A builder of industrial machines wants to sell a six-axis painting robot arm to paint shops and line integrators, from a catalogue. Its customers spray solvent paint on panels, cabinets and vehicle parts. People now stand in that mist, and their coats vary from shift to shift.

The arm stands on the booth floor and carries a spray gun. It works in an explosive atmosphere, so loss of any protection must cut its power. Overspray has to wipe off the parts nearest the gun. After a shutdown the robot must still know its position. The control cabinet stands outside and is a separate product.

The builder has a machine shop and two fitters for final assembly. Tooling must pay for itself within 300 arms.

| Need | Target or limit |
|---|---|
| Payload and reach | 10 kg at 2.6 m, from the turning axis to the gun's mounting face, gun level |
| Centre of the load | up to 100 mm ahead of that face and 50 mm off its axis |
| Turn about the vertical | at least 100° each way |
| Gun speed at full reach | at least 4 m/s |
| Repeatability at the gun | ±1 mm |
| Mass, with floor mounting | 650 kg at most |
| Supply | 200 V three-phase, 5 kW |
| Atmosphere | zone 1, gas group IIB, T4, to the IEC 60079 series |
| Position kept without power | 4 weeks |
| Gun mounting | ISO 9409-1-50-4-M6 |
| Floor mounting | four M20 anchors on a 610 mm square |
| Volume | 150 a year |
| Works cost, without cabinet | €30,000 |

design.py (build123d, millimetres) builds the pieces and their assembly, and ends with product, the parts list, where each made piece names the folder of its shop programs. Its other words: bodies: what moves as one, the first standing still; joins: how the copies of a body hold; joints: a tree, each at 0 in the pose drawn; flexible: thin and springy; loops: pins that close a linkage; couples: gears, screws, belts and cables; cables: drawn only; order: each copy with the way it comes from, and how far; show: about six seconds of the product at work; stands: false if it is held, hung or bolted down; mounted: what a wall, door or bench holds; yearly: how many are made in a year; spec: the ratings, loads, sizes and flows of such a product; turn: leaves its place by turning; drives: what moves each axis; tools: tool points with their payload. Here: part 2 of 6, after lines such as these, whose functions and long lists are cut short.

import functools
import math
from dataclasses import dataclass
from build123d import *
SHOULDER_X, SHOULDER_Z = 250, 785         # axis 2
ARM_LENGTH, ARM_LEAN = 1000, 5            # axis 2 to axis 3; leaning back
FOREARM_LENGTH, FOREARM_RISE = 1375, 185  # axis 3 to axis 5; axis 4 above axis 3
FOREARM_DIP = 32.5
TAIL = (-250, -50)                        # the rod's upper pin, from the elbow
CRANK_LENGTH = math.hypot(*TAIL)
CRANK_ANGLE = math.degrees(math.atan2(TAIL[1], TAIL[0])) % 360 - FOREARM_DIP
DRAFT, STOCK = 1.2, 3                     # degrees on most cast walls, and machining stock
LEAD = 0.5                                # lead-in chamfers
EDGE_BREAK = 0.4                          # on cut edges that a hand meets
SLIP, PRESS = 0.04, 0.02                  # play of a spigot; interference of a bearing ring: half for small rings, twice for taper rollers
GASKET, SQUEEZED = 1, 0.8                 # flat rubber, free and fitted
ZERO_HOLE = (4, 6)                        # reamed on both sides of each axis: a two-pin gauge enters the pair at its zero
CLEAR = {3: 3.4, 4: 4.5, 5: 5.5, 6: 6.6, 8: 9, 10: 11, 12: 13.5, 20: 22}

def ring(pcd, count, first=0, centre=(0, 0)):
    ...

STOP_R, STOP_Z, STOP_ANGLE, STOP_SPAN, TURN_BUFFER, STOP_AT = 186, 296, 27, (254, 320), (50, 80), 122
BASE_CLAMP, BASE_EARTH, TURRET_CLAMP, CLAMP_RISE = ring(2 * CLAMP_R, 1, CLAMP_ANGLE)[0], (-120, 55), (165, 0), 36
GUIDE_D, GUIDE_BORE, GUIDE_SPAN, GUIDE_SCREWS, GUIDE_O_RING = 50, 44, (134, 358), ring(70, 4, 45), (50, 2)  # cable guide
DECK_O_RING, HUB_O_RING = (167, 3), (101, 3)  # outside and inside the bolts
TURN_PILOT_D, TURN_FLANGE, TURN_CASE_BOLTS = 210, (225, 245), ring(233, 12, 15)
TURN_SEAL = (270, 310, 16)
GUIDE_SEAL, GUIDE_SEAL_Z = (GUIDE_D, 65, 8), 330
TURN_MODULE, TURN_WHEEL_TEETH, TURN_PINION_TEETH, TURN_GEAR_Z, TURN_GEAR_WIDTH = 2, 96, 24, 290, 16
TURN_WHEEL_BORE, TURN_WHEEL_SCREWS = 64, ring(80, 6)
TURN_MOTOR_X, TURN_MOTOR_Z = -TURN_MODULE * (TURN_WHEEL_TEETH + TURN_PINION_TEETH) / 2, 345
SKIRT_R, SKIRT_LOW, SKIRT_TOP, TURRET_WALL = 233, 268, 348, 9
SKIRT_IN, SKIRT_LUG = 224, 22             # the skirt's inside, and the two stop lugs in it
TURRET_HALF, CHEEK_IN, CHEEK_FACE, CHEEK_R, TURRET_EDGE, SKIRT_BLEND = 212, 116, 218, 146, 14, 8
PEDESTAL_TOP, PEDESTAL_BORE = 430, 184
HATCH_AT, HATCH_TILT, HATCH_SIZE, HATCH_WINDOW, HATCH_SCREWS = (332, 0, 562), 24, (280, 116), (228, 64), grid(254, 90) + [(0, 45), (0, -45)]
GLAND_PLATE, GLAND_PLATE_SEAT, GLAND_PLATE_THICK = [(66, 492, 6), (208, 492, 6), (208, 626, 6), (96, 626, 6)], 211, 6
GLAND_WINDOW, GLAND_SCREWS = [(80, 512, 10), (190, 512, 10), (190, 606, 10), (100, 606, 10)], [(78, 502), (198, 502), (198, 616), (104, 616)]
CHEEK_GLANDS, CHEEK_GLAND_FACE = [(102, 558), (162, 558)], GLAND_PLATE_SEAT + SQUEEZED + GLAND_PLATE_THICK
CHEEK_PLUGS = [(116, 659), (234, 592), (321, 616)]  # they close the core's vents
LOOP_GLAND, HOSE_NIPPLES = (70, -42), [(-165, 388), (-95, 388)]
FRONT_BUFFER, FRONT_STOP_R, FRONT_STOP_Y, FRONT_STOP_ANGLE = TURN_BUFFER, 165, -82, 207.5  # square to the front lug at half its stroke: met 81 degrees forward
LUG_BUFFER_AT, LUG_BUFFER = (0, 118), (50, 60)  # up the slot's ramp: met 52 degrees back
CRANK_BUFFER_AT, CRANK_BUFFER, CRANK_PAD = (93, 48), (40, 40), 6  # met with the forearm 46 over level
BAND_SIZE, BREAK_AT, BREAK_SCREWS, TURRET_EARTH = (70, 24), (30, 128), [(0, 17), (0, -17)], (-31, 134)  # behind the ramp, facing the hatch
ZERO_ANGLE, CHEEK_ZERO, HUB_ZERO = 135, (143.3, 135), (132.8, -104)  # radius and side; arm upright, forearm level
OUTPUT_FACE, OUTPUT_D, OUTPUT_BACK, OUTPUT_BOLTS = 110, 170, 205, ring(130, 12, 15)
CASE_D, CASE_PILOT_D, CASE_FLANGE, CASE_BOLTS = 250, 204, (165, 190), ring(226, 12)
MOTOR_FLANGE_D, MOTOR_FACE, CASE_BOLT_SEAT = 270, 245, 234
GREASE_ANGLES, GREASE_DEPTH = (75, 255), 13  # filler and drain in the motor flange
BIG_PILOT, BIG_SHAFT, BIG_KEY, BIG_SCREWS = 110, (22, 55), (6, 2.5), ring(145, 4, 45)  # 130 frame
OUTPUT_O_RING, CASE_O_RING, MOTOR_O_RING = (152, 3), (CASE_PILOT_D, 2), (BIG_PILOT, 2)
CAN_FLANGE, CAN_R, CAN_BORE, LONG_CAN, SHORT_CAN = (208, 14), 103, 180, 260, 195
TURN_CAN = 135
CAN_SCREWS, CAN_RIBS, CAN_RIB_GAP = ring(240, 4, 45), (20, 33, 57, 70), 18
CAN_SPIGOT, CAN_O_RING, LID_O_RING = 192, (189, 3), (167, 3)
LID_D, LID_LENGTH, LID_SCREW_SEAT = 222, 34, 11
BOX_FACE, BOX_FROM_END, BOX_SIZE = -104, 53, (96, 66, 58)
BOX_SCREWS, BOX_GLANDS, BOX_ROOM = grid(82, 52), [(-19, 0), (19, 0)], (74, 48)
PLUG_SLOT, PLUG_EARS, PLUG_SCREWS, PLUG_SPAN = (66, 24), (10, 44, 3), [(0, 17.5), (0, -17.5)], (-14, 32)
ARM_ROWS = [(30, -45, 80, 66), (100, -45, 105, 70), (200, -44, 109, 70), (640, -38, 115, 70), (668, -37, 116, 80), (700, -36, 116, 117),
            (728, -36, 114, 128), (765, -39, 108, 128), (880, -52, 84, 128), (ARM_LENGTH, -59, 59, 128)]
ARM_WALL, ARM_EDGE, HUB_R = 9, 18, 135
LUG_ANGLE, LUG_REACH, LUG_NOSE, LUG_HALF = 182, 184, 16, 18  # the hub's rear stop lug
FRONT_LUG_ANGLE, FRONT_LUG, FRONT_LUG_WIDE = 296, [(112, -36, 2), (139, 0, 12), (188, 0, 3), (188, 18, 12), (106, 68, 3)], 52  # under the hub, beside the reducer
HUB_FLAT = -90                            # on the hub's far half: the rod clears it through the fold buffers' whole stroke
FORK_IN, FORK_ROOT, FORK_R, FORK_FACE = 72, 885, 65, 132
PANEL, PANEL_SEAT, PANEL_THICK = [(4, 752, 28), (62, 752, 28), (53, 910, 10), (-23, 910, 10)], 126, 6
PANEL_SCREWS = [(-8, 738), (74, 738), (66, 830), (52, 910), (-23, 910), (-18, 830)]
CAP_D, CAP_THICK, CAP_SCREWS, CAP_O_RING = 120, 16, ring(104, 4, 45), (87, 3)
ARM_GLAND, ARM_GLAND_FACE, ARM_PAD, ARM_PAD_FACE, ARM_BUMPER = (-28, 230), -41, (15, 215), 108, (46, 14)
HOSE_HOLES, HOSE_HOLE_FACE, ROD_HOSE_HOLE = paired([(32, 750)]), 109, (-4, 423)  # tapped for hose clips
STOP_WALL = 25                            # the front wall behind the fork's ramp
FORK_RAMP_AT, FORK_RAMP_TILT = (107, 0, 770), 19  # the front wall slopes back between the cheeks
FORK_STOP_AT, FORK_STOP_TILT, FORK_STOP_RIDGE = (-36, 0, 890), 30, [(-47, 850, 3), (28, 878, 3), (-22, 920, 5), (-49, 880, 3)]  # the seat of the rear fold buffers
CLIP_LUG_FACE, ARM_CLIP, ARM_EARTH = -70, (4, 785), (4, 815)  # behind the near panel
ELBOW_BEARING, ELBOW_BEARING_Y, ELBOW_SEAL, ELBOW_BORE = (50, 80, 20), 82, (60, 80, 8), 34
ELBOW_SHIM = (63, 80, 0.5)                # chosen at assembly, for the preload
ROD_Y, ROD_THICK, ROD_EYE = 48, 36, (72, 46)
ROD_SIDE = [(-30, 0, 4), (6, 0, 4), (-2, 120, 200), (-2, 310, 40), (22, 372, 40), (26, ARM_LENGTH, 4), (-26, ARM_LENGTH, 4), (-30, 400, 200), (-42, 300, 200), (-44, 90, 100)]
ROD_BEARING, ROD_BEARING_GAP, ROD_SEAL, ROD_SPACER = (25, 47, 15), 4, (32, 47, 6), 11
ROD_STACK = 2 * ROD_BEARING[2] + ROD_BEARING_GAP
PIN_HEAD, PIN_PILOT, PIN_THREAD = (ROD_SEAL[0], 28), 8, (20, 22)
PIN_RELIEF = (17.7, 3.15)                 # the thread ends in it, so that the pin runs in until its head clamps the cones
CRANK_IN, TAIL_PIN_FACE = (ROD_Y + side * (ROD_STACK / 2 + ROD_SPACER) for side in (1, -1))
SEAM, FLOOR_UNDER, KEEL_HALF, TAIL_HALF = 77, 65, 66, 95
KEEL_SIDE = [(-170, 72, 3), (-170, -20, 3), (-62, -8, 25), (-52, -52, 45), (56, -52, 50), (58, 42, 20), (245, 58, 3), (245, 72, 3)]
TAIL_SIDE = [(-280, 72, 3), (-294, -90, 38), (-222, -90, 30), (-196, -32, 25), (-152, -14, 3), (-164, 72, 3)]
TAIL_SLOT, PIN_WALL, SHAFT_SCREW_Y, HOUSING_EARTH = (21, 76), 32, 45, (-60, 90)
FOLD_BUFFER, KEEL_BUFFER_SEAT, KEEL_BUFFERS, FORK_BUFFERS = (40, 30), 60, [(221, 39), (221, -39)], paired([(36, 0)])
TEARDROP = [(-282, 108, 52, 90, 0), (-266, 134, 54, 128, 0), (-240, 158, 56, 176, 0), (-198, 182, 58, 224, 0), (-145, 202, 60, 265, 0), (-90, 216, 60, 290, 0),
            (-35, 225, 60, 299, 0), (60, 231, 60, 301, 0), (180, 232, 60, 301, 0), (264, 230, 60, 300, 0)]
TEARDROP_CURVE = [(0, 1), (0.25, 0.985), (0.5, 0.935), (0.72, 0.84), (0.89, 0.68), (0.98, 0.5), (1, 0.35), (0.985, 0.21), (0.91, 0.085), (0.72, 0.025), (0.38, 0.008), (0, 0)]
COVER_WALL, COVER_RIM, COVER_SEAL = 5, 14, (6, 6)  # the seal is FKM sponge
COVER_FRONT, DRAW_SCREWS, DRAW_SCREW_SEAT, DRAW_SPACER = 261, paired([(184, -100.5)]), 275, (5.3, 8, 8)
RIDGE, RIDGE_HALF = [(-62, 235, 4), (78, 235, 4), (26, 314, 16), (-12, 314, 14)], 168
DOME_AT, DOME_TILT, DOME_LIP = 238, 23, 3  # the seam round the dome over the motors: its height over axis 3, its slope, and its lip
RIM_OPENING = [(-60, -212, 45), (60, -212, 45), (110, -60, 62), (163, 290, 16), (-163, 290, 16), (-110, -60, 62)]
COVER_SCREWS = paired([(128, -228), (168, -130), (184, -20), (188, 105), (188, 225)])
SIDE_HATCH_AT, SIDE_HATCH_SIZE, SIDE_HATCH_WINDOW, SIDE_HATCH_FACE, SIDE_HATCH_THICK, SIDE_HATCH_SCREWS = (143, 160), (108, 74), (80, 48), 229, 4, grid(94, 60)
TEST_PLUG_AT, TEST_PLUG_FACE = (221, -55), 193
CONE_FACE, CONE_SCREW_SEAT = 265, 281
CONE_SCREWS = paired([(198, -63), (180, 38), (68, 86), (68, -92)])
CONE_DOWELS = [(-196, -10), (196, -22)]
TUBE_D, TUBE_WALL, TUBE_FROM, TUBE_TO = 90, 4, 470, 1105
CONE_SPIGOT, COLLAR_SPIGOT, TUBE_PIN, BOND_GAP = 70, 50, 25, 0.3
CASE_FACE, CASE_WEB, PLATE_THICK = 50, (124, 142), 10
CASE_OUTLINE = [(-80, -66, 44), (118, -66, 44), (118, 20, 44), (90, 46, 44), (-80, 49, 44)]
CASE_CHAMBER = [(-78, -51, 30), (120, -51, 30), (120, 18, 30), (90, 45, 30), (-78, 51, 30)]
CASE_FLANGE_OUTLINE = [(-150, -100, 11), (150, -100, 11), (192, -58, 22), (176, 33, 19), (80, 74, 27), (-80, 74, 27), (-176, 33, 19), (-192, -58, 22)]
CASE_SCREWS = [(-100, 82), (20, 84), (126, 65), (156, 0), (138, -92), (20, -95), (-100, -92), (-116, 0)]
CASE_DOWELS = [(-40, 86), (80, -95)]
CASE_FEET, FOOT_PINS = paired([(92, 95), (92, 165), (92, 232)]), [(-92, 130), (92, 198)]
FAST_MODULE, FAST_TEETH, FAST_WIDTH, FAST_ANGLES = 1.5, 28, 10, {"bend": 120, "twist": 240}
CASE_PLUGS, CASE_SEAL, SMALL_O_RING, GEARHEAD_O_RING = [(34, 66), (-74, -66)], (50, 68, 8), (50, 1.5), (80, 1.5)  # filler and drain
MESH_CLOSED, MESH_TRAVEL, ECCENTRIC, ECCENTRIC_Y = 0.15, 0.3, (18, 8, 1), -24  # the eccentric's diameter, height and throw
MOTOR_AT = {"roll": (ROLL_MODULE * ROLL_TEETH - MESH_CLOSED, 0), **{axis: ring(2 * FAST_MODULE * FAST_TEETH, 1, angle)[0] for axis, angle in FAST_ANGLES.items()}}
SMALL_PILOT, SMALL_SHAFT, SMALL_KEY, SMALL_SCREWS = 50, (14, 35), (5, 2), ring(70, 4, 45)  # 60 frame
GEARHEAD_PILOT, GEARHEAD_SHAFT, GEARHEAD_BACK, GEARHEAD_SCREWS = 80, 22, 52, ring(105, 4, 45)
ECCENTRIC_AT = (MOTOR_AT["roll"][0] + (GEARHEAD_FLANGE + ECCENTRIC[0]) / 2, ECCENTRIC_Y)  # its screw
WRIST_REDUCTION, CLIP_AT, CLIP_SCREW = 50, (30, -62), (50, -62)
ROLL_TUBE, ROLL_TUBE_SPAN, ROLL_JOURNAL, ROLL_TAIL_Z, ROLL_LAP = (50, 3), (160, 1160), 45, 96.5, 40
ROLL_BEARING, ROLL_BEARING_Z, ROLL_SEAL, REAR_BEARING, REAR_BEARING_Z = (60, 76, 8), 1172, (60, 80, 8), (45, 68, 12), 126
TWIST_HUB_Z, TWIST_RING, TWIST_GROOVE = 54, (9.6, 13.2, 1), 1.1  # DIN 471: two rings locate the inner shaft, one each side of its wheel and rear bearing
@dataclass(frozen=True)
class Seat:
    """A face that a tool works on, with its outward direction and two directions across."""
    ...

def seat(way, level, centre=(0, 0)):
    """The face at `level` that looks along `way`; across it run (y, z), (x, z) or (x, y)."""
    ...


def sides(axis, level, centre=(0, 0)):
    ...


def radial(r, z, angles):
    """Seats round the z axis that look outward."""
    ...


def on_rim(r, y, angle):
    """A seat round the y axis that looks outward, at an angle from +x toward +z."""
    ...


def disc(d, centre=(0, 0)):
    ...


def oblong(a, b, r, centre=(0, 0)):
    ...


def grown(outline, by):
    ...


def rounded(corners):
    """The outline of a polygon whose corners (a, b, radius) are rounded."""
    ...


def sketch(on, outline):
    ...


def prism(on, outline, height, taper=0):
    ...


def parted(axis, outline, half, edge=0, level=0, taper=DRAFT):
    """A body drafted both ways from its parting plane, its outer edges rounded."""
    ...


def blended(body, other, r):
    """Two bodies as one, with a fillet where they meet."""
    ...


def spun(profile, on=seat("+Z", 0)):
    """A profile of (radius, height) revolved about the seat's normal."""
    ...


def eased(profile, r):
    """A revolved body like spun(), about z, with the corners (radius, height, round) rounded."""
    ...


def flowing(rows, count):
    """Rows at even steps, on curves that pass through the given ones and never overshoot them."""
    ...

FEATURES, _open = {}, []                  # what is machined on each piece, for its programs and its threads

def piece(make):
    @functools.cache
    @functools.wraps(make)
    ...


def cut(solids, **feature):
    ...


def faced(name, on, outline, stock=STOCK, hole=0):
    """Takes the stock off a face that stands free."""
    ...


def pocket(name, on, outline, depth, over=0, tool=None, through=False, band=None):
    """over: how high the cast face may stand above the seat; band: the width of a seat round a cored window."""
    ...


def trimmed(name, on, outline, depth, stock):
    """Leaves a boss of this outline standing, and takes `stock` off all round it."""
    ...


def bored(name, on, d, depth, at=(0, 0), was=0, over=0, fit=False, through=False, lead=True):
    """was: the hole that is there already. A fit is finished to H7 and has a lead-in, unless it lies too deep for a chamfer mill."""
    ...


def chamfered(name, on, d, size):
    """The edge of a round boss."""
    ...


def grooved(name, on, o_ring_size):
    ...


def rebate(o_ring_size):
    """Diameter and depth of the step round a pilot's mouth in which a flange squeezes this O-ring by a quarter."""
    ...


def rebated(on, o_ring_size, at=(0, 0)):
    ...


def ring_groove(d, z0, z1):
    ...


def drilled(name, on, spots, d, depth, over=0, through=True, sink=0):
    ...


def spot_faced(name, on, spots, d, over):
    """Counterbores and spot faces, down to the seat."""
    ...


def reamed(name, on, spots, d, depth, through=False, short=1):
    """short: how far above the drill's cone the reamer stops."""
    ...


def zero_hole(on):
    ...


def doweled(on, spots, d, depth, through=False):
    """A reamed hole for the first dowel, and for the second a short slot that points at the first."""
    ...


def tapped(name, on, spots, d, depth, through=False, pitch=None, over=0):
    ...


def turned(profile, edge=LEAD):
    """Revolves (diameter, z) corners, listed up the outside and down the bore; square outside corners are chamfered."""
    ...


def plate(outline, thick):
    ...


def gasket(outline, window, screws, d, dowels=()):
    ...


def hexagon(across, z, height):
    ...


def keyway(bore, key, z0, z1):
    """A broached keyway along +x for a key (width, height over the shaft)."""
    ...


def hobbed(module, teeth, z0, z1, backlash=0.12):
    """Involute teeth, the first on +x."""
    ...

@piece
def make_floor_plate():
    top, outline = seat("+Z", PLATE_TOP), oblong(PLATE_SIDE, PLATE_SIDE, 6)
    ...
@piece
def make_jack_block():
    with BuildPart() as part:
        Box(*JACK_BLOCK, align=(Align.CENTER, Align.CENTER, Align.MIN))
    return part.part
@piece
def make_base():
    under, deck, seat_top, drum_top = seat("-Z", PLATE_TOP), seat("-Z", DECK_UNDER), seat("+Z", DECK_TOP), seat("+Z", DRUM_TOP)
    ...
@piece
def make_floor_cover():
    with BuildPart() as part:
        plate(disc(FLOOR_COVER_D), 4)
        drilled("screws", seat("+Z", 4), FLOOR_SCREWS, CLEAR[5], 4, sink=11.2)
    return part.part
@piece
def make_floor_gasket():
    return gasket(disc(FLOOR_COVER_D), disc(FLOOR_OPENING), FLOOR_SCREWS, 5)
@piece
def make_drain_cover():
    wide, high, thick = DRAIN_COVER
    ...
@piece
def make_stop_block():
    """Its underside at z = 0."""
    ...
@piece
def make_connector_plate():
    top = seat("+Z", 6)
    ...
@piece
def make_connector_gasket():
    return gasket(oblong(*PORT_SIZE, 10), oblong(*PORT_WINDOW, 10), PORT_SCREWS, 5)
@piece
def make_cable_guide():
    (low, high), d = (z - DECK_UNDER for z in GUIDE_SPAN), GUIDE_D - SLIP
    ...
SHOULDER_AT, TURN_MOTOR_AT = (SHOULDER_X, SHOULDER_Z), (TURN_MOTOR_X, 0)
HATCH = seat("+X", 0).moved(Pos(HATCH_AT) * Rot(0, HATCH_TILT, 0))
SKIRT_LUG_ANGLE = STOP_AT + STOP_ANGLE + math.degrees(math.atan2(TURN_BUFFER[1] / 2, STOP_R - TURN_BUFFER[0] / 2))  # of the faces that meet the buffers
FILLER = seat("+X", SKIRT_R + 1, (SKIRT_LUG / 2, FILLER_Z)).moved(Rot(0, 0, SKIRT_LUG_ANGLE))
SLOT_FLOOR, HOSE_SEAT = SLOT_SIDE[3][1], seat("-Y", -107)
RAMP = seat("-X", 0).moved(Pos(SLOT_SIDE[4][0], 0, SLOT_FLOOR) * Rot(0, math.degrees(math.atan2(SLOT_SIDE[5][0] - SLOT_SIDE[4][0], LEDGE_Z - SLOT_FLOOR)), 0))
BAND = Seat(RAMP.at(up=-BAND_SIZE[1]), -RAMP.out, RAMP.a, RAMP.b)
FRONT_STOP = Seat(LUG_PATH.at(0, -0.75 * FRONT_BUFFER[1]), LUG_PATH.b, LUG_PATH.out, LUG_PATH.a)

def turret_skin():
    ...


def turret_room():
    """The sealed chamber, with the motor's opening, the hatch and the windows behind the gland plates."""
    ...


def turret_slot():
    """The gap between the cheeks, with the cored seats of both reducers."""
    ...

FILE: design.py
@functools.cache
def turret_underside():
    """The gear chamber and the hollow of the skirt."""
    low, roof = TURN_FLANGE[1] - 25, GUIDE_SEAL_Z - 2
    with BuildPart() as part:
        add(eased([(138, low, 0), (SKIRT_IN, low, 0), (SKIRT_IN, roof + 6, 10), (112, roof + 6, 6), (112, 282, 6), (138, 274, 4)], 0))
        add(prism(seat("+Z", 274), disc(88, TURN_MOTOR_AT), 70), mode=Mode.SUBTRACT)
        add([prism(seat("+Z", SKIRT_LOW + 4), oblong(130, SKIRT_LUG, 2, (SKIRT_R - 65, way * SKIRT_LUG / 2)), 70).rotate(Axis.Z, way * SKIRT_LUG_ANGLE) for way in (1, -1)], mode=Mode.SUBTRACT)
        add(prism(seat("+Z", roof), disc(176, TURN_MOTOR_AT), 20), mode=Mode.SUBTRACT)
        add(spun([(0, low), (150, low), (150, TURN_FLANGE[1] - STOCK), (102, TURN_FLANGE[1] - STOCK), (102, roof + 6), (48, roof + 6), (42, roof), (0, roof)]))
        add(prism(seat("+Z", 284), disc(68, TURN_MOTOR_AT), roof - 284))
    return part.part


@piece
def make_turret():
    under, motor, pedestal = seat("-Z", TURN_FLANGE[1]), seat("+Z", TURN_MOTOR_Z, TURN_MOTOR_AT), seat("+Z", PEDESTAL_TOP, TURN_MOTOR_AT)
    with BuildPart() as part:
        add(turret_skin())
        for core in (turret_room(), turret_slot(), turret_underside()):
            add(core, mode=Mode.SUBTRACT)
        bored("reducer face", under, TURN_SEAL[0] + 4 * STOCK, 0, was=204, over=STOCK)
        trimmed("seal journal", under, disc(TURN_SEAL[0]), 22, STOCK + 2)
        chamfered("seal journal's lead-in", under, TURN_SEAL[0], 2)
        bored("reducer pilot", under, TURN_PILOT_D, 20, was=204, fit=True)
        tapped("reducer bolts", under, TURN_CASE_BOLTS, 10, 20)
        bored("guide hole", seat("-Z", GUIDE_SEAL_Z - 2), GUIDE_D + 4, SKIRT_TOP + 2 - GUIDE_SEAL_Z, through=True)
        bored("guide seal seat", seat("-Z", GUIDE_SEAL_Z + GUIDE_SEAL[2]), GUIDE_SEAL[1], 0, was=GUIDE_D + 4, over=GUIDE_SEAL[2] + 2, fit=True)
        pocket("can seat", pedestal, oblong(CAN_FLANGE[0] + 16, CAN_FLANGE[0] + 24, 10, (-2, 0)), 0, over=5)
        tapped("can screws", pedestal, CAN_SCREWS, 10, 22)
        bored("motor seat", motor, 172, 0, over=STOCK)
        bored("pinion hole", motor, 60, TURN_MOTOR_Z - GUIDE_SEAL_Z + 2, through=True)
        bored("motor pilot", motor, BIG_PILOT, 7, was=60, fit=True, lead=False)
        rebated(motor, MOTOR_O_RING)
        tapped("motor screws", motor, BIG_SCREWS, 8, 15)
        drilled("filler", FILLER, [(0, 0)], 9, 112)
        tapped("filler plug", FILLER, [(0, 0)], 10, 11, pitch=1)
        tapped("harness clamp", seat("-Z", GUIDE_SEAL_Z + 4), [TURRET_CLAMP], 8, SKIRT_TOP - GUIDE_SEAL_Z - 4, through=True)
        for face, flange, glands in zip(sides("Y", CHEEK_FACE, SHOULDER_AT), sides("Y", CASE_FLANGE[0], SHOULDER_AT), sides("Y", GLAND_PLATE_SEAT)):
            faced("cheek", face, disc(2 * CHEEK_R), hole=CASE_D - 10)
            bored("reducer flange seat", face, CASE_D + 2, CHEEK_FACE - CASE_FLANGE[0], was=CASE_PILOT_D - 8)
            bored("reducer pilot", flange, CASE_PILOT_D, 32, was=CASE_PILOT_D - 8, fit=True, through=True)
            tapped("reducer bolts", flange, CASE_BOLTS, 10, 24)
            pocket("gland plate seat", glands, grown(rounded(GLAND_PLATE), 1), 0, over=TURRET_HALF - GLAND_PLATE_SEAT, band=24)
            tapped("gland plate screws", glands, GLAND_SCREWS, 5, 8, through=True)
        tapped("vent plugs", seat("-Y", -TURRET_HALF), CHEEK_PLUGS, 10, TURRET_WALL, through=True, pitch=1)
        spot_faced("hose nipple seats", HOSE_SEAT, HOSE_NIPPLES, 32, 1)
        tapped("hose nipples", HOSE_SEAT, HOSE_NIPPLES, 20, 22, through=True, pitch=1.5)
        pocket("hatch seat", HATCH, oblong(HATCH_SIZE[0] + 2, HATCH_SIZE[1] + 2, 13), 0, over=4.5, band=34)
        tapped("hatch screws", HATCH, HATCH_SCREWS, 5, 10)
        tapped("arm loop gland", seat("+Z", SLOT_FLOOR), [LOOP_GLAND], 32, TURRET_WALL, through=True, pitch=1.5)
        tapped("front buffer", FRONT_STOP, [(0, 0)], 8, 14)
        tapped("crank buffer", RAMP.lifted(CRANK_PAD), [CRANK_BUFFER_AT], 8, 14)
        tapped("lug buffer", RAMP, [LUG_BUFFER_AT], 8, 14)
        tapped("break connector", BAND, [(BREAK_AT[0] + a, BREAK_AT[1] + b) for a, b in BREAK_SCREWS], 4, 10)
        tapped("earth screw", BAND, [TURRET_EARTH], 6, 10)
        reamed("zero hole", seat("+X", SKIRT_R + 1), [(0, STOP_Z)], ZERO_HOLE[0], SKIRT_R + 1.5 - SKIRT_IN, through=True)
        for side in (1, -1):
            zero_hole(on_rim(CHEEK_ZERO[0], side * CHEEK_ZERO[1], ZERO_ANGLE).moved(Pos(SHOULDER_X, 0, SHOULDER_Z)))
    return part.part


@piece
def make_turret_hatch():
    with BuildPart() as part:
        plate(oblong(*HATCH_SIZE, 12), 4)
        drilled("screws", seat("+Z", 4), HATCH_SCREWS, CLEAR[5], 4, sink=11.2)
    return part.part


@piece
def make_hatch_gasket():
    return gasket(oblong(*HATCH_SIZE, 12), oblong(*HATCH_WINDOW, 14), HATCH_SCREWS, 5)


@piece
def make_gland_plate():
    """Its holes go right through, so that it serves on either cheek."""
    top = seat("+Z", GLAND_PLATE_THICK)
    with BuildPart() as part:
        plate(rounded(GLAND_PLATE), GLAND_PLATE_THICK)
        drilled("screws", top, GLAND_SCREWS, CLEAR[5], GLAND_PLATE_THICK)
        tapped("glands", top, CHEEK_GLANDS, 20, GLAND_PLATE_THICK, through=True, pitch=1.5)
    return part.part


@piece
def make_gland_gasket():
    return gasket(rounded(GLAND_PLATE), rounded(GLAND_WINDOW), GLAND_SCREWS, 5)


@piece
def make_turn_wheel():
    tip, w = TURN_MODULE * (TURN_WHEEL_TEETH + 2), TURN_GEAR_WIDTH
    with BuildPart() as part:
        turned([(tip, 0), (tip, w), (172, w), (168, 9), (TURN_WHEEL_BORE, 9), (TURN_WHEEL_BORE, 0)])
        drilled("screws", seat("+Z", 9), TURN_WHEEL_SCREWS, CLEAR[5], 9)
        hobbed(TURN_MODULE, TURN_WHEEL_TEETH, 0, w)
    return part.part


def hub_gear(module, teeth, width, bore, hub, length, key=None, screw=4, nose=None, back=None, **tooth):
    """Teeth from z = 0, and a hub above them with a set screw from +y, unless it is shrunk on; nose and back are collars (diameter, length) that bear on an inner ring."""
    tip = module * (teeth + 2)
    low = [(bore, -back[1]), (back[0], -back[1]), (back[0], 0)] if back else [(bore, 0)]
    high = [(hub, length - nose[1]), (nose[0], length - nose[1]), (nose[0], length)] if nose else [(hub, length)]
    turned([*low, (tip, 0), (tip, width), (hub, width), *high, (bore, length)])
    if key:
        keyway(bore, key, low[0][1], length)
    if screw:
        tapped("set screw", seat("+Y", hub / 2), [(0, length - screw - 1 - (nose[1] if nose else 0))], screw, (hub - bore) / 2 + 0.5, through=True)
    hobbed(module, teeth, 0, width, **tooth)


@piece
def make_turn_pinion():
    with BuildPart() as part:
        hub_gear(TURN_MODULE, TURN_PINION_TEETH, TURN_GEAR_WIDTH + 2, BIG_SHAFT[0], 40, 36, BIG_KEY, 6)
    return part.part


GREASE_SEATS = radial(MOTOR_FLANGE_D / 2, -GREASE_DEPTH, GREASE_ANGLES)


@piece
def make_motor_flange():
    low, top, shoulder = CASE_FLANGE[1] - MOTOR_FACE, seat("+Z", 0), CHEEK_FACE + 0.5 - MOTOR_FACE
    (motor_d, deep), (case_d, _) = rebate(MOTOR_O_RING), rebate(CASE_O_RING)
    with BuildPart() as part:
        turned([(CASE_D, low), (CASE_D, shoulder), (MOTOR_FLANGE_D, shoulder), (MOTOR_FLANGE_D, -3), (MOTOR_FLANGE_D - 6, 0), (motor_d, 0), (motor_d, -deep), (BIG_PILOT, -deep), (BIG_PILOT, -23),
                (CASE_PILOT_D, -23), (CASE_PILOT_D, low + deep), (case_d, low + deep), (case_d, low)], 0.3)
        drilled("reducer bolts", top, CASE_BOLTS, CLEAR[10], -low)
        spot_faced("counterbores", top.lifted(CASE_BOLT_SEAT - MOTOR_FACE), CASE_BOLTS, 17, MOTOR_FACE - CASE_BOLT_SEAT)
        tapped("motor screws", top, BIG_SCREWS, 8, 16)
        tapped("can screws", top, CAN_SCREWS, 10, 20)
        for rim in GREASE_SEATS:
            drilled("grease way", rim, [(0, 0)], 9, (MOTOR_FLANGE_D - BIG_PILOT) / 2 + 0.5)
            tapped("grease plug", rim, [(0, 0)], 10, 10, pitch=1)
    return part.part


def box_seat(length):
    return seat("-Y", BOX_FACE, (0, length - BOX_FROM_END))


@functools.cache
def can_skin(length):
    (side, thick), ribbed = CAN_FLANGE, length - CAN_RIB_GAP
    low, lean = seat("+Z", -STOCK), math.tan(math.radians(DRAFT))
    with BuildPart() as part:
        add(prism(low, oblong(side + 2, side + 2, 30), thick + STOCK + 2, 2))
        add(prism(low, disc(2 * CAN_R), length + 2 * STOCK, DRAFT))
        rib = prism(low, [(90, 0, 9.5), (106, 0, 8)], ribbed + STOCK, DRAFT)
        add([rib.rotate(Axis.Z, 90 * k + angle) for k in range(4) for angle in CAN_RIBS if not 235 < 90 * k + angle < 305])
        add(prism(low, oblong(BOX_SIZE[0] + 14, 40, 8, (0, BOX_FACE + 18 - ribbed * lean)), ribbed + STOCK, DRAFT))
    return part.part


@functools.cache
def can_room(length):
    return eased([(0, -STOCK, 0), (CAN_BORE / 2 + 1, -STOCK, 0), (CAN_BORE / 2 - 1, length - 10, 8), (0, length - 10, 0)], 0)


def motor_can(length, sockets=True):
    under, end, box = seat("-Z", 0), seat("+Z", length), box_seat(length)
    with BuildPart() as part:
        add(can_skin(length))
        add(can_room(length), mode=Mode.SUBTRACT)
        faced("flange", under, oblong(CAN_FLANGE[0] + 4, CAN_FLANGE[0] + 20, 8))
        grooved("O-ring groove", under, CAN_O_RING)
        drilled("screws", under, CAN_SCREWS, CLEAR[10], CAN_FLANGE[1] + 2)
        faced("end", end, disc(2 * CAN_R))
        trimmed("lid spigot", end, disc(CAN_SPIGOT - 0.2), CAN_RIB_GAP - 1, 5)
        grooved("lid's O-ring groove", end, LID_O_RING)
        tapped("lid screw", end, [(0, 0)], 6, 10, through=True)
        for spot in ring(100, 2):
            bored("encoder window", end, 56, 10, at=spot, through=True)
        spot_faced("screw seats", seat("+Z", CAN_FLANGE[1]), CAN_SCREWS, 19, 2)
        pocket("box seat", box, oblong(BOX_SIZE[0] + 24, BOX_SIZE[1] + 16, 10, (0, 6)), 0, over=4)
        pocket("cable window", box, oblong(*PLUG_SLOT, 5.5) if sockets else oblong(BOX_ROOM[0], 44, 12), 25, through=True)
        if sockets:
            tapped("socket screws", box, [(x + a, b) for x, _ in BOX_GLANDS for a, b in PLUG_SCREWS], 3, 8)
        tapped("box screws", box, BOX_SCREWS, 5, 13)
    return part.part


@piece
def make_long_can():
    return motor_can(LONG_CAN)


@piece
def make_short_can():
    return motor_can(SHORT_CAN)


@piece
def make_turn_can():
    return motor_can(TURN_CAN, sockets=False)


@piece
def make_can_lid():
    skirt = CAN_RIB_GAP - 3
    top = LID_LENGTH - skirt
    with BuildPart() as part:
        turned([(LID_D, -skirt), (LID_D, top - 4), (LID_D - 2.5, top - 1.2), (LID_D - 8, top), (0, top), (0, 0), (CAN_SPIGOT, 0), (CAN_SPIGOT, -skirt)])
        drilled("screw", seat("+Z", top), [(0, 0)], CLEAR[6], top)
        spot_faced("counterbore", seat("+Z", LID_SCREW_SEAT), [(0, 0)], 12, top - LID_SCREW_SEAT)
    return part.part


@piece
def make_terminal_box():
    wide, long, high = BOX_SIZE
    top = seat("+Z", high)
    with BuildPart() as part:
        plate(oblong(wide, long, 7), high)
        pocket("wiring room", seat("-Z", 0), oblong(*BOX_ROOM, 12), high - 9)
        drilled("screws", top, BOX_SCREWS, CLEAR[5], high)
        tapped("glands", top, BOX_GLANDS, 20, 9, through=True, pitch=1.5)
    return part.part


@piece
def make_blanking_plate():
    with BuildPart() as part:
        plate(oblong(*BOX_SIZE[:2], 7), 4)
        drilled("screws", seat("+Z", 4), BOX_SCREWS, CLEAR[5], 4)
    return part.part


@piece
def make_box_gasket():
    return gasket(oblong(*BOX_SIZE[:2], 7), oblong(*BOX_ROOM, 12), BOX_SCREWS, 5)


# ---- Lower arm, crank and rod
ELBOW_AT, PANEL_WINDOW = (0, ARM_LENGTH), grown(PANEL, -19)[:2] + [(32, 886, 8), (-2, 886, 8)]
LUG_SIDE = seat("-Y", FRONT_STOP_Y + FRONT_LUG_WIDE / 2).moved(Rot(0, -FRONT_LUG_ANGLE, 0))


def arm_body(rows, edge):
    """A loft of boxes with round edges, whose front and rear faces are drafted from the middle plane."""
    wires = []
    for z, rear, front, half in flowing(rows, 44):
        lean = half * math.tan(math.radians(DRAFT + 0.3))
        corners = [(front, 0, 0), (front - lean, half, edge), (rear + lean, half, edge), (rear, 0, 0), (rear + lean, -half, edge), (front - lean, -half, edge)]
        wires.append(sketch(seat("+Z", z), rounded(corners)).outer_wire())
    return Solid.make_loft(wires)


@functools.cache
def arm_skin():
    near = -OUTPUT_FACE - STOCK
    with BuildPart() as part:
        hub = spun([(0, near), (HUB_R - 6, near), (HUB_R - 2.5, near + 4), (HUB_R, 0), (HUB_R - 4, 6), (104, 12), (102, 66), (96, 72), (0, 72)], seat("+Y", 0))
        add(blended(arm_body(ARM_ROWS, ARM_EDGE), hub, 6))
        add(parted("Y", disc(2 * FORK_R, ELBOW_AT), FORK_FACE + STOCK))
        add(parted("Y", [(0, 0, 60), (*ring(220, 1, LUG_ANGLE - 28)[0], LUG_NOSE), (*ring(2 * LUG_REACH, 1, LUG_ANGLE)[0], LUG_NOSE)], LUG_HALF, 4, taper=3))
        add(prism(LUG_SIDE, rounded(FRONT_LUG), FRONT_LUG_WIDE, DRAFT))
        add(prism(seat("-Y", ROD_Y + 26), oblong(40, 140, 3, (HUB_FLAT - 20, 0)), 52, DRAFT), mode=Mode.SUBTRACT)
    return part.part


def fork_gap(wall):
    return prism(seat("+X", -120), oblong(2 * (FORK_IN + wall), 300, 14 + wall, (0, FORK_ROOT - wall + 150)), 260)


FORK_RAMP = seat("+X", 0).moved(Pos(FORK_RAMP_AT) * Rot(0, -FORK_RAMP_TILT, 0))
FORK_STOP = seat("-X", 0).moved(Pos(FORK_STOP_AT) * Rot(0, FORK_STOP_TILT, 0))


def fork_throat():
    """The gap between the cheeks, with the ramp at its front and the buffers' seat at its rear."""
    def trough(floor, start, length):
        return prism(Seat(floor.at(0, start), floor.b, floor.a, floor.out), oblong(2 * FORK_IN, 60, 14, (0, 30)), length)
    ridge_ = prism(seat("+Y", -FORK_IN - 1), rounded(FORK_STOP_RIDGE), 2 * FORK_IN + 2)
    return fork_gap(0).cut(ridge_).fuse(trough(FORK_RAMP, -30, 180), trough(FORK_STOP, -50, 100)).clean()


@functools.cache
def arm_room():
    w, near = ARM_WALL, -OUTPUT_FACE - STOCK
    shift = {640: 6, 668: 10, 700: 10, 728: 6}  # the flare's inside lies further up, to keep the wall
    with BuildPart() as part:
        add(arm_body([(z + shift.get(z, 0), rear + w, front - w, half - w) for z, rear, front, half in ARM_ROWS], ARM_EDGE - w))
        add([fork_gap(w), prism(seat("+Y", -150), disc(2 * FORK_R - 14, ELBOW_AT), 300), prism(seat("+Z", ARM_LENGTH - 40), disc(500), 60)], mode=Mode.SUBTRACT)
        add(spun([(0, near - 30), (44, near - 30), (44, near + 36), (80, near + 36), (92, near + 13), (HUB_R - 13, near + 13), (HUB_R - 11, -4), (94, 2), (92, 62.5), (0, 62.5)], seat("+Y", 0)))
        add(prism(LUG_SIDE.lifted(-8), rounded([(114, -62, 3), (150, 30, 3), (80, 104, 3)]), FRONT_LUG_WIDE + 8), mode=Mode.SUBTRACT)
        add(prism(seat("+Y", -50), oblong(50, 170, 3, (125, 0)), 60).rotate(Axis.Y, -LUG_ANGLE), mode=Mode.SUBTRACT)  # pads behind both lugs
        add(prism(seat("+Y", 0), oblong(40, 140, 3, (HUB_FLAT + w - 20, 0)), 70), mode=Mode.SUBTRACT)
        behind_ramp = [(FORK_RAMP.at(0, b, up).X, FORK_RAMP.at(0, b, up).Z, r) for b, up, r in ((-50, 0, 3), (135, 10, 3), (135, -w - 3, 3), (104, -w - 3, 20), (82, -STOP_WALL, 20), (-6, -STOP_WALL, 20))]
        behind_stop = [(FORK_STOP.at(0, b, up).X, FORK_STOP.at(0, b, up).Z, 3) for b, up in ((-62, -10), (14, -48), (14, 5))]
        add([prism(seat("+Y", -half), rounded(pad), 2 * half) for pad, half in ((behind_ramp, FORK_FACE), (behind_stop, FORK_IN + w - 1))], mode=Mode.SUBTRACT)
        add(prism(seat("+Y", CLIP_LUG_FACE), oblong(64, 56, 8, (ARM_CLIP[0] - 22, (ARM_CLIP[1] + ARM_EARTH[1]) / 2)), 14), mode=Mode.SUBTRACT)
        add([prism(seat("+X", HOSE_HOLE_FACE - 18), disc(18, spot), 20) for spot in HOSE_HOLES], mode=Mode.SUBTRACT)
        for side in sides("Y", 100):
            add(prism(side, PANEL_WINDOW, 55))
            add(prism(side.lifted(4), oblong(36, 100, 6, (0, ARM_LENGTH - 50)), 13))
        add(prism(seat("+Y", -FORK_FACE - 30), disc(ELBOW_BEARING[1] - 8, ELBOW_AT), 2 * FORK_FACE + 60))
        add(fork_throat())
    return part.part

@piece
def make_lower_arm():
    hub, rear, front = seat("-Y", -OUTPUT_FACE), seat("-X", ARM_GLAND_FACE), seat("+X", ARM_PAD_FACE)
    with BuildPart() as part:
        add(arm_skin())
        add(arm_room(), mode=Mode.SUBTRACT)
        bored("reducer seat", hub, OUTPUT_D, 0, was=88, over=STOCK, fit=True)
        tapped("reducer bolts", hub, OUTPUT_BOLTS, 12, 33, through=True)
        for size in (OUTPUT_O_RING, HUB_O_RING):
            grooved("O-ring groove", hub, size)
        zero_hole(on_rim(*HUB_ZERO, ZERO_ANGLE))
        for fork, panel in zip(sides("Y", FORK_FACE, ELBOW_AT), sides("Y", PANEL_SEAT)):
            faced("fork", fork, disc(2 * FORK_R), hole=60)
            bored("elbow bearing seat", fork, ELBOW_BEARING[1], FORK_FACE - FORK_IN, was=ELBOW_BEARING[1] - 8, fit=True, through=True)
            tapped("cap screws", fork, CAP_SCREWS, 5, 12)
            grooved("cap's O-ring groove", fork, CAP_O_RING)
            pocket("panel seat", panel, grown(PANEL, 2), 0, over=3)
            tapped("panel screws", panel, PANEL_SCREWS, 4, 9.5)
        spot_faced("gland seat", rear, [ARM_GLAND], 46, 4)
        tapped("gland", rear, [ARM_GLAND], 32, 9, through=True, pitch=1.5)
        pocket("bumper seat", front, oblong(ARM_BUMPER[0] + 4, ARM_BUMPER[0] + 4, 6, ARM_PAD), 0, over=2)
        tapped("bumper", front, [ARM_PAD], 8, 9, through=True)
        tapped("fold buffers", FORK_STOP, FORK_BUFFERS, 8, 14)
        spot_faced("hose clip seats", seat("+X", HOSE_HOLE_FACE), HOSE_HOLES, 13, 3)
        tapped("hose clips", seat("+X", HOSE_HOLE_FACE), HOSE_HOLES, 6, 10)
        tapped("cable clip", seat("-Y", CLIP_LUG_FACE), [ARM_CLIP], 5, 14, through=True)
        tapped("earth screw", seat("-Y", CLIP_LUG_FACE), [ARM_EARTH], 6, 14, through=True)
    return part.part


def arm_panel(side):
    with BuildPart() as part:
        plate([(side * a, b, r) for a, b, r in PANEL[::side]], PANEL_THICK)
        drilled("screws", seat("+Z", PANEL_THICK), [(side * a, b) for a, b in PANEL_SCREWS], CLEAR[4], PANEL_THICK, sink=9)
    return part.part


@piece
def make_near_panel():
    return arm_panel(1)


@piece
def make_far_panel():
    return arm_panel(-1)


@piece
def make_panel_gasket():
    return gasket(PANEL, PANEL_WINDOW, PANEL_SCREWS, 4)


@piece
def make_elbow_cap():
    reach, d = ELBOW_BEARING_Y + ELBOW_BEARING[2] + ELBOW_SHIM[2] - FORK_FACE, ELBOW_BEARING[1] - SLIP
    with BuildPart() as part:
        turned([(d, reach), (d, 0), (CAP_D, 0), (CAP_D, CAP_THICK - 4), (CAP_D - 8, CAP_THICK), (0, CAP_THICK), (0, 8), (d - 10, 8), (d - 10, reach)])
        pocket("cable notch", seat("-Z", reach), oblong(36, 30, 7, (0, -38)), 18)
        drilled("screws", seat("+Z", CAP_THICK), CAP_SCREWS, CLEAR[5], CAP_THICK)
        spot_faced("counterbores", seat("+Z", CAP_THICK - 7), CAP_SCREWS, 9.5, 7)
    return part.part


@piece
def make_elbow_shaft():
    half, d = ELBOW_BEARING_Y + ELBOW_BEARING[2], ELBOW_BEARING[0] + 2 * PRESS
    with BuildPart() as part:
        turned([(d, -half), (d, half), (ELBOW_BORE + 4, half), (ELBOW_BORE, half - 4), (ELBOW_BORE, 4 - half), (ELBOW_BORE + 4, -half)])
        pocket("cable window", seat("+Y", d / 2), oblong(28, 60, 10), 17, through=True)
        drilled("set screw seats", seat("-Y", -d / 2), [(0, SHAFT_SCREW_Y), (0, -SHAFT_SCREW_Y)], 8, 1.5, through=False)
    return part.part


def spacer(bore, d, length, edge=LEAD):
    with BuildPart() as part:
        turned([(d, 0), (d, length), (bore, length), (bore, 0)], edge)
    return part.part


@piece
def make_elbow_spacer():
    return spacer(ELBOW_BEARING[0] + 0.15, ELBOW_SEAL[0], ELBOW_BEARING_Y - KEEL_HALF)


@piece
def make_rod_spacer():
    return spacer(ROD_BEARING[0] + 0.1, ROD_SEAL[0] - SLIP, ROD_SPACER)


@piece
def make_rod_sleeve():
    """Between the two cones, faced to suit them: the pin tightens on it, and not through the rollers."""
    return spacer(ROD_BEARING[0] + 0.1, ROD_SEAL[0] - SLIP, ROD_BEARING_GAP)


@piece
def make_rod_pin():
    (head, high), (thread, threaded), d = PIN_HEAD, PIN_THREAD, ROD_BEARING[0] - 0.01
    shank = ROD_STACK + ROD_SPACER + PIN_PILOT - 2
    with BuildPart() as part:
        turned([(0, -shank - threaded), (thread - 3, -shank - threaded), (thread, 1.5 - shank - threaded), (thread, -shank), (d, -shank), (d, 0), (head - SLIP, 0), (head - SLIP, high), (0, high)])
        ring_groove(PIN_RELIEF[0], -shank - PIN_RELIEF[1], -shank)
        _open[-1].append(dict(kind="thread", d=thread, pitch=1.5, span=(-shank - threaded, -shank - 2.3)))
        drilled("socket", seat("+Z", high), [(0, 0)], 14, 16, through=False)
        cut(hexagon(14, high - 12, 12), kind="socket", across=14, span=(high - 12, high))
    return part.part


def pin_seat(on, spot, depth, lead=True):
    bored("pin seat", on, ROD_BEARING[0], PIN_PILOT, at=spot, fit=True, lead=lead)
    tapped("pin", on.lifted(-PIN_PILOT), [spot], PIN_THREAD[0], depth - PIN_PILOT, through=True, pitch=1.5)


CRANK_MIDDLE = (CRANK_IN + OUTPUT_FACE) / 2


@functools.cache
def crank_skin():
    half = (OUTPUT_FACE - CRANK_IN) / 2
    with BuildPart() as part:
        add(parted("Y", [(0, 0, 90), (CRANK_LENGTH, 0, 30)], half - 6, 4, CRANK_MIDDLE, 3))
        add(parted("Y", disc(2 * 96), half + 2, 0, CRANK_MIDDLE, 3))
        add(parted("Y", disc(2 * 34, (CRANK_LENGTH, 0)), half + 2, 0, CRANK_MIDDLE, 3))
    return part.part


@functools.cache
def crank_room():
    return prism(seat("+Y", CRANK_IN - 2), disc(92), OUTPUT_FACE - CRANK_IN + 4)


@piece
def make_crank():
    out, inner, eye = seat("+Y", OUTPUT_FACE), seat("-Y", CRANK_IN), (CRANK_LENGTH, 0)
    with BuildPart() as part:
        add(crank_skin())
        add(crank_room(), mode=Mode.SUBTRACT)
        bored("reducer seat", out, OUTPUT_D, 0, was=92, over=2, fit=True)
        tapped("reducer bolts", out, OUTPUT_BOLTS, 12, OUTPUT_FACE - CRANK_IN + 2, through=True)
        for size in (OUTPUT_O_RING, HUB_O_RING):
            grooved("O-ring groove", out, size)
        zero_hole(on_rim(97, CRANK_MIDDLE, ZERO_ANGLE - CRANK_ANGLE - FOREARM_DIP))
        faced("eye", out.lifted(-2), disc(70, eye), 4)
        faced("hub", inner, disc(194), 2, hole=90)
        faced("eye", inner, disc(70, eye), 2)
        pin_seat(inner, eye, OUTPUT_FACE - 2 - CRANK_IN)
    return part.part


@functools.cache
def rod_skin():
    with BuildPart() as part:
        add(parted("Y", rounded([(*p[:2], max(p[2], 9)) for p in ROD_SIDE]), ROD_THICK / 2, 6, taper=3))
        add([parted("Y", disc(ROD_EYE[0], eye), ROD_EYE[1] / 2 + 2, taper=3) for eye in ((0, 0), ELBOW_AT)])
    return part.part


ROD_GREASE = [seat("-X", -ROD_EYE[0] / 2, (0, z)) for z in (0, ARM_LENGTH)]


def rod_rooms():
    return [prism(seat("+Y", -ROD_EYE[1] / 2 - 2), disc(ROD_BEARING[1] - 12, eye), ROD_EYE[1] + 4) for eye in ((0, 0), ELBOW_AT)]


@piece
def make_rod():
    with BuildPart() as part:
        add(rod_skin())
        add(rod_rooms(), mode=Mode.SUBTRACT)
        for eye in ((0, 0), ELBOW_AT):
            near, far = sides("Y", ROD_EYE[1] / 2, eye)
            for side in (near, far):
                faced("eye", side, disc(ROD_EYE[0]), 2)
            bored("eye", near, 41, ROD_EYE[1], through=True)
            for side in (near, far):
                bored("bearing seat", side, ROD_BEARING[1] - 2 * PRESS, (ROD_EYE[1] - ROD_BEARING_GAP) / 2, was=41, fit=True)
        for face in ROD_GREASE:
            drilled("grease way", face, [(0, 0)], 3, (ROD_EYE[0] - 40) / 2)
            tapped("grease plug", face, [(0, 0)], 6, 7.5)
        tapped("hose clip", seat("-Y", -ROD_THICK / 2), [ROD_HOSE_HOLE], 6, 10)
    return part.part


# ---- Elbow housing, cover and forearm
def teardrop(rows, count):
    """A loft along z through teardrop sections, about axis 4; roundness 1 makes a section an ellipse."""
    wires, last = [], len(TEARDROP_CURVE) - 1
    for z, half, bottom, top, roundness in flowing(rows, count):
        unit = [(a + (math.sin(math.pi * k / last) - a) * roundness, b + ((1 + math.cos(math.pi * k / last)) / 2 - b) * roundness) for k, (a, b) in enumerate(TEARDROP_CURVE)]
        lean, step = 0.03 * (1 - roundness), half * 0.29
        wires.append(Wire([Edge.make_spline([Vector(side * half * a, bottom + (top - bottom) * b - FOREARM_RISE, z) for a, b in unit],
                                            [Vector(side, -lean, 0) * step, Vector(-side, -lean, 0) * step * 1.2], parameters=list(range(last + 1)), scale=False) for side in (1, -1)]))
    return Solid.make_loft(wires)


def inside(rows, wall):
    """The rows of the room that leaves a wall inside a teardrop."""
    out = []
    for k, (z, half, bottom, top, roundness) in enumerate(rows):
        a, b = rows[max(k - 1, 0)], rows[min(k + 1, len(rows) - 1)]
        thick = [wall * math.hypot(1, (b[i] - a[i]) / (b[0] - a[0])) for i in (1, 2, 3)]
        out.append((z, half - thick[0], bottom + thick[1], top - thick[2], roundness))
    return out


SEAM_Y = SEAM - FOREARM_RISE
SIDE_HATCHES = sides("X", SIDE_HATCH_FACE, (SIDE_HATCH_AT[0] - FOREARM_RISE, SIDE_HATCH_AT[1]))
TEST_PLUGS = sides("X", TEST_PLUG_FACE, (TEST_PLUG_AT[0] - FOREARM_RISE, TEST_PLUG_AT[1]))


def above(y):
    return Solid.make_box(700, 400, 900, Plane((-350, y, -400)))


@functools.cache
def teardrop_body():
    return teardrop(TEARDROP, 26)


def ridge(inset):
    outline = grown(rounded([(w - FOREARM_RISE, u, r + 8) for u, w, r in RIDGE[::-1]]), -inset)
    return parted("X", outline, RIDGE_HALF - inset, 9 - inset)


def dome_seam():
    slope = seat("+Y", 0).moved(Pos(0, DOME_AT - FOREARM_RISE, 0) * Rot(-DOME_TILT, 0, 0))
    section = (teardrop_body() & prism(slope, disc(900), 300)).faces().filter_by(GeomType.PLANE).sort_by(SortBy.AREA)[-1]
    lip = Solid.extrude(section.translate(slope.out * -DOME_LIP), slope.out * 2 * DOME_LIP)
    return lip.chamfer(EDGE_BREAK, None, lip.faces().sort_by(Axis(slope.origin, slope.out))[-1].edges())


@functools.cache
def cover_skin():
    with BuildPart() as part:
        add(blended(teardrop_body(), ridge(0), 12) & above(SEAM_Y - STOCK) & parted("X", oblong(600, 800, 10, (0, TEARDROP[0][0] + 400.5)), 250))
        add(dome_seam())
        add([prism(hatch.lifted(-30), oblong(SIDE_HATCH_SIZE[0] + 5, SIDE_HATCH_SIZE[1] + 5, 12), 31, 2) for hatch in SIDE_HATCHES])
    return part.part


@functools.cache
def cover_room():
    rows = inside(TEARDROP, COVER_WALL)
    with BuildPart() as part:
        add(teardrop([*rows[1:-1], (290, *rows[-1][1:])], 24) & above(SEAM_Y + COVER_RIM))
        add([prism(hatch.lifted(-12), oblong(*SIDE_HATCH_SIZE, 10), 20) for hatch in SIDE_HATCHES] + [prism(plug.lifted(-12), disc(20), 30) for plug in TEST_PLUGS], mode=Mode.SUBTRACT)
        add(ridge(COVER_WALL))
        add(prism(seat("+Y", SEAM_Y - 30), RIM_OPENING, 30 + COVER_RIM + 3))
    return part.part


@piece
def make_teardrop_cover():
    rim, front = seat("-Y", SEAM_Y + SQUEEZED), seat("+Z", COVER_FRONT)
    with BuildPart() as part:
        add(cover_skin())
        add(cover_room(), mode=Mode.SUBTRACT)
        faced("rim", rim, oblong(430, 560, 10, (0, -8)), STOCK + SQUEEZED)
        faced("front edge", front, oblong(2 * TEARDROP[-1][1] + 4, 232, 10, (0, 3)))
        tapped("draw screws", front, DRAW_SCREWS, 5, 13)
        tapped("screws", rim, COVER_SCREWS, 5, 9.5)
        for hatch, plug in zip(SIDE_HATCHES, TEST_PLUGS):
            pocket("hatch seat", hatch, oblong(SIDE_HATCH_SIZE[0] + 8, SIDE_HATCH_SIZE[1] + 8, 10), 0, over=7)
            pocket("hatch", hatch, oblong(*SIDE_HATCH_WINDOW, 10), 20, through=True)
            tapped("hatch screws", hatch, SIDE_HATCH_SCREWS, 4, 8)
            spot_faced("test plug seat", plug, [(0, 0)], 13, 12)
            tapped("test plug", plug, [(0, 0)], 6, 12, through=True)
    return part.part


@piece
def make_side_hatch():
    with BuildPart() as part:
        plate(oblong(*SIDE_HATCH_SIZE, 8), SIDE_HATCH_THICK)
        drilled("screws", seat("+Z", SIDE_HATCH_THICK), SIDE_HATCH_SCREWS, CLEAR[4], SIDE_HATCH_THICK)
    return part.part


@piece
def make_side_hatch_gasket():
    return gasket(oblong(*SIDE_HATCH_SIZE, 8), oblong(*SIDE_HATCH_WINDOW, 10), SIDE_HATCH_SCREWS, 4)


@piece
def make_cover_gasket():
    """A horseshoe along the cover's rim; x along the forearm."""
    front, screws = COVER_FRONT, [(u, y) for y, u in COVER_SCREWS]
    half = [(front, 178, 1), (front, 197, 1), (105, 197, 300), (-20, 193, 300), (-132, 177, 300), (-232, 138, 40), (-276, 84, 20)]
    hollow = [(-260, 70, 30), (-215, 120, 40), (-120, 155, 300), (-20, 173, 300)]
    mirrored = lambda corners: [(u, -y, r) for u, y, r in corners[::-1]]
    return gasket(rounded(half + mirrored(half) + mirrored(hollow) + hollow), None, screws, 5)


AXIAL = Location(Plane((0, 0, FOREARM_RISE), x_dir=(0, 1, 0), z_dir=(1, 0, 0)))  # from the frame of the forearm's shafts to its own


@functools.cache
def housing_skin():
    plan = (teardrop_body() & above(SEAM_Y)).faces().sort_by(Axis.Y)[0].moved(AXIAL)
    rear, front = TEARDROP[0][0] + 0.5, COVER_FRONT + 5.5
    slab = rounded([(rear, FLOOR_UNDER, 5), (front, FLOOR_UNDER, 5), (front, SEAM + 6, 5), (rear, SEAM + 6, 5)])
    with BuildPart() as part:
        add([Solid.extrude(plan.translate((0, 0, -20)), (0, 0, 40)), prism(seat("+Z", SEAM - 20), oblong(40, 400, 2, (front - 10, 0)), 40)])
        add(parted("Y", slab, 220), mode=Mode.INTERSECT)
        add(parted("Y", rounded([(*p[:2], max(p[2], 5)) for p in KEEL_SIDE]), KEEL_HALF - 2, 3))
        add(parted("Y", disc(84), KEEL_HALF + 2))
        add(parted("Y", rounded([(*p[:2], max(p[2], 9)) for p in TAIL_SIDE]), TAIL_HALF, 6))
    return part.part


@functools.cache
def housing_room():
    """The keel's hollow, which takes the cables up from the elbow shaft, and the slot for the rod."""
    hollow = rounded([(-160, 110, 5), (-160, 2, 12), (-44, 4, 8), (-30, 20, 8), (30, 20, 8), (40, 110, 5)])
    gap = rounded([(-320, -130, 5), (-150, -130, 5), (-176, 0, 20), (-186, 56, 10), (-272, 56, 10), (-272, 0, 10), (-320, -20, 5)])
    with BuildPart() as part:
        add(prism(seat("+Y", -KEEL_HALF + 12), hollow, 2 * KEEL_HALF - 24))
        add([prism(seat("+Y", y), disc(76), 30) for y in (-KEEL_HALF, KEEL_HALF - 30)], mode=Mode.SUBTRACT)
        add(prism(seat("+Y", -KEEL_HALF - 25), disc(ELBOW_BEARING[0] - 8), 2 * KEEL_HALF + 50))
        add(prism(seat("+Y", TAIL_SLOT[0]), gap, TAIL_SLOT[1] - TAIL_SLOT[0]))
        add(prism(seat("+Y", 10 - TAIL_HALF), rounded([(-268, 110, 5), (-272, -8, 10), (-178, -8, 10), (-178, 110, 5)]), TAIL_HALF - 20 + TAIL_SLOT[0]))
        add(prism(seat("+Y", 10 - TAIL_HALF), rounded([(-271, 10, 5), (-282, -79, 26), (-229, -79, 19), (-200, -14, 5), (-200, 10, 5)]), TAIL_HALF - 10 + TAIL_PIN_FACE - PIN_WALL))
    return part.part


@piece
def make_elbow_housing():
    top, under = seat("+Z", SEAM), seat("-Z", SEAM - 7)
    along = lambda spots: [(u, y) for y, u in spots]
    with BuildPart() as part:
        add(housing_skin())
        add(housing_room(), mode=Mode.SUBTRACT)
        faced("floor", top, oblong(570, 430, 10, (-5, 0)), 6)
        pocket("front edge", top, oblong(24, 430, 10, (COVER_FRONT + 12, 0)), SEAM - FLOOR_UNDER + 0.5, through=True)
        drilled("cover screws", top, along(COVER_SCREWS), CLEAR[5], 11)
        drilled("gear case bolts", top, along(CASE_FEET), CLEAR[10], 11)
        doweled(top, along(FOOT_PINS), 8, 11, through=True)
        tapped("earth screw", top, [HOUSING_EARTH], 6, SEAM - FLOOR_UNDER, through=True)
        spot_faced("cover screw seats", under, along(COVER_SCREWS), 11, 3)
        spot_faced("bolt seats", under.lifted(2), along(CASE_FEET), 19, 3)
        near, far = sides("Y", KEEL_HALF)
        for side in (near, far):
            spot_faced("spacer seat", side, [(0, 0)], 50, 2)
            bored("spacer seat", side, 66, 0, was=50, over=2)
        bored("elbow shaft seat", near, ELBOW_BEARING[0] + 2 * PRESS + SLIP, 2 * KEEL_HALF, was=ELBOW_BEARING[0] - 8, fit=True, through=True)
        tapped("shaft set screws", seat("-Z", -50), [(0, -SHAFT_SCREW_Y), (0, SHAFT_SCREW_Y)], 8, 26, through=True, over=2)
        spot_faced("buffer seats", seat("-Z", KEEL_BUFFER_SEAT), KEEL_BUFFERS, FOLD_BUFFER[0] + 4, 6)
        tapped("buffers", seat("-Z", KEEL_BUFFER_SEAT), KEEL_BUFFERS, 8, SEAM - KEEL_BUFFER_SEAT, through=True)
        pin = seat("+Y", TAIL_PIN_FACE)
        bored("pin head seat", seat("+Y", TAIL_HALF), PIN_HEAD[0], TAIL_HALF - pin.origin.Y, at=TAIL, fit=True)
        pin_seat(pin, TAIL, PIN_WALL, lead=False)
    return part.part


KEY_HOLES, KEY_HOLE_SEAT = [(0, TWIST_HUB_Z + 5), (0, ROLL_TAIL_Z - 6.5)], 89
CASE_SEAL_Z, PLATE_OUTLINE = REAR_BEARING_Z + REAR_BEARING[2] + 2 + CASE_SEAL[2], [(a, max(b, -60), r) for a, b, r in CASE_OUTLINE]


@functools.cache
def gear_case_skin():
    front = seat("-Z", CONE_FACE + STOCK)
    with BuildPart() as part:
        add(prism(front, grown(CASE_OUTLINE, 4), CONE_FACE - CASE_FACE + 2 * STOCK, DRAFT))
        add(prism(front, CASE_FLANGE_OUTLINE, 24 + STOCK, 2))
    return part.part


@functools.cache
def gear_case_room():
    front = [(a, max(b, -64), r - 9) for a, b, r in CASE_OUTLINE]
    with BuildPart() as part:
        add(prism(seat("+Z", CASE_FACE - 30), CASE_CHAMBER, CASE_WEB[0] - CASE_FACE + 30))
        add(prism(seat("+Z", CASE_FACE + 20), front, CASE_WEB[0] - CASE_FACE - 20))
        add(prism(seat("+Z", CASE_WEB[1]), front, CONE_FACE + 30 - CASE_WEB[1]))
        add([prism(seat("+Z", CASE_FACE), oblong(28, 50, 10, (side * CASE_FEET[0][0], -106)), 260) for side in (1, -1)], mode=Mode.SUBTRACT)
        add([prism(seat("+Z", CONE_FACE - 26), disc(26, spot), 60) for spot in CONE_SCREWS], mode=Mode.SUBTRACT)
        add(prism(seat("+Z", CASE_WEB[1]), disc(CASE_SEAL[1] + 20), CASE_SEAL_Z - CASE_WEB[1]), mode=Mode.SUBTRACT)
        add(prism(seat("+Z", CASE_WEB[0] - 5), disc(REAR_BEARING[1] - 12), 36))
    return part.part


@piece
def make_gear_case():
    rear, front, under, roof = seat("-Z", CASE_FACE), seat("+Z", CONE_FACE), seat("-Y", SEAM_Y), seat("+Y", KEY_HOLE_SEAT)
    with BuildPart() as part:
        add(gear_case_skin())
        add(gear_case_room(), mode=Mode.SUBTRACT)
        faced("front", front, oblong(444, 228, 10, (0, -6)), 2 * STOCK)
        tapped("cone screws", front, CONE_SCREWS, 8, 16)
        reamed("cone dowels", front, CONE_DOWELS, 8, 12)
        faced("rear", rear, grown(CASE_OUTLINE, 1))
        bored("seat of the floating bearing and the seal", seat("-Z", CASE_WEB[0]), REAR_BEARING[1], CASE_SEAL_Z - CASE_WEB[0], was=REAR_BEARING[1] - 12, fit=True, through=True)
        tapped("motor plate screws", rear, CASE_SCREWS, 5, 12)
        reamed("motor plate dowels", rear, CASE_DOWELS, 6, 12)
        faced("underside", under, oblong(350, CONE_FACE - CASE_FACE + 4, 5, (0, (CONE_FACE + CASE_FACE) / 2)), 2 * STOCK)
        tapped("bolts", under, CASE_FEET, 10, 19)
        reamed("dowels", under, FOOT_PINS, 8, 14)
        spot_faced("key hole seats", roof, KEY_HOLES, 13, 4)
        tapped("key holes over the wheels' set screws", roof, KEY_HOLES, 6, 12, through=True)
    return part.part


@piece
def make_motor_plate():
    rear = seat("-Z", 0)
    about = lambda axis, spots: [(MOTOR_AT[axis][0] + a, MOTOR_AT[axis][1] + b) for a, b in spots]
    with BuildPart() as part:
        plate(PLATE_OUTLINE, PLATE_THICK)
        slotted = lambda d: [(*spot, d / 2) for spot in about("roll", [(-MESH_TRAVEL, 0), (MESH_TRAVEL, 0)])]
        pocket("gearhead's slotted seat", rear, slotted(GEARHEAD_PILOT + SLIP), PLATE_THICK, through=True)
        pocket("O-ring rebate", rear, slotted(rebate(GEARHEAD_O_RING)[0]), rebate(GEARHEAD_O_RING)[1], band=5)
        tapped("eccentric", rear, [ECCENTRIC_AT], 5, PLATE_THICK, through=True)
        tapped("gearhead screws", rear, about("roll", GEARHEAD_SCREWS), 6, PLATE_THICK, through=True)
        for axis in FAST_ANGLES:
            bored("motor pilot", rear, SMALL_PILOT, PLATE_THICK, at=MOTOR_AT[axis], fit=True, through=True, lead=False)
            rebated(rear, SMALL_O_RING, MOTOR_AT[axis])
        tapped("motor screws", rear, about("bend", SMALL_SCREWS) + about("twist", SMALL_SCREWS), 5, PLATE_THICK, through=True)
        tapped("cable clip", rear, [CLIP_SCREW], 5, PLATE_THICK, through=True)
        tapped("filler and drain", rear, CASE_PLUGS, 10, PLATE_THICK, through=True, pitch=1)
        drilled("screws", rear, CASE_SCREWS, CLEAR[5], PLATE_THICK)
        doweled(rear, CASE_DOWELS, 6, PLATE_THICK, through=True)
    return part.part


@piece
def make_mesh_eccentric():
    """A pin in its rim turns it about its screw."""
    d, high, throw = ECCENTRIC
    with BuildPart() as part:
        turned([(0, 0), (d, 0), (d, high), (0, high)])
        drilled("screw", seat("+Z", high), [(0, throw)], CLEAR[5], high)
        drilled("pin hole", seat("-X", -d / 2), [(0, high / 2)], 3, 4, through=False)
    return part.part


@piece
def make_plate_gasket():
    return gasket(PLATE_OUTLINE, CASE_CHAMBER, CASE_SCREWS, 5, CASE_DOWELS)


SPIGOT_D = TUBE_D - 2 * TUBE_WALL - BOND_GAP


def pin_holes(z):
    for face in radial(SPIGOT_D / 2, z, (0, 180)):
        reamed("tube pins", face, [(0, 0)], 6, 8.5, through=True)
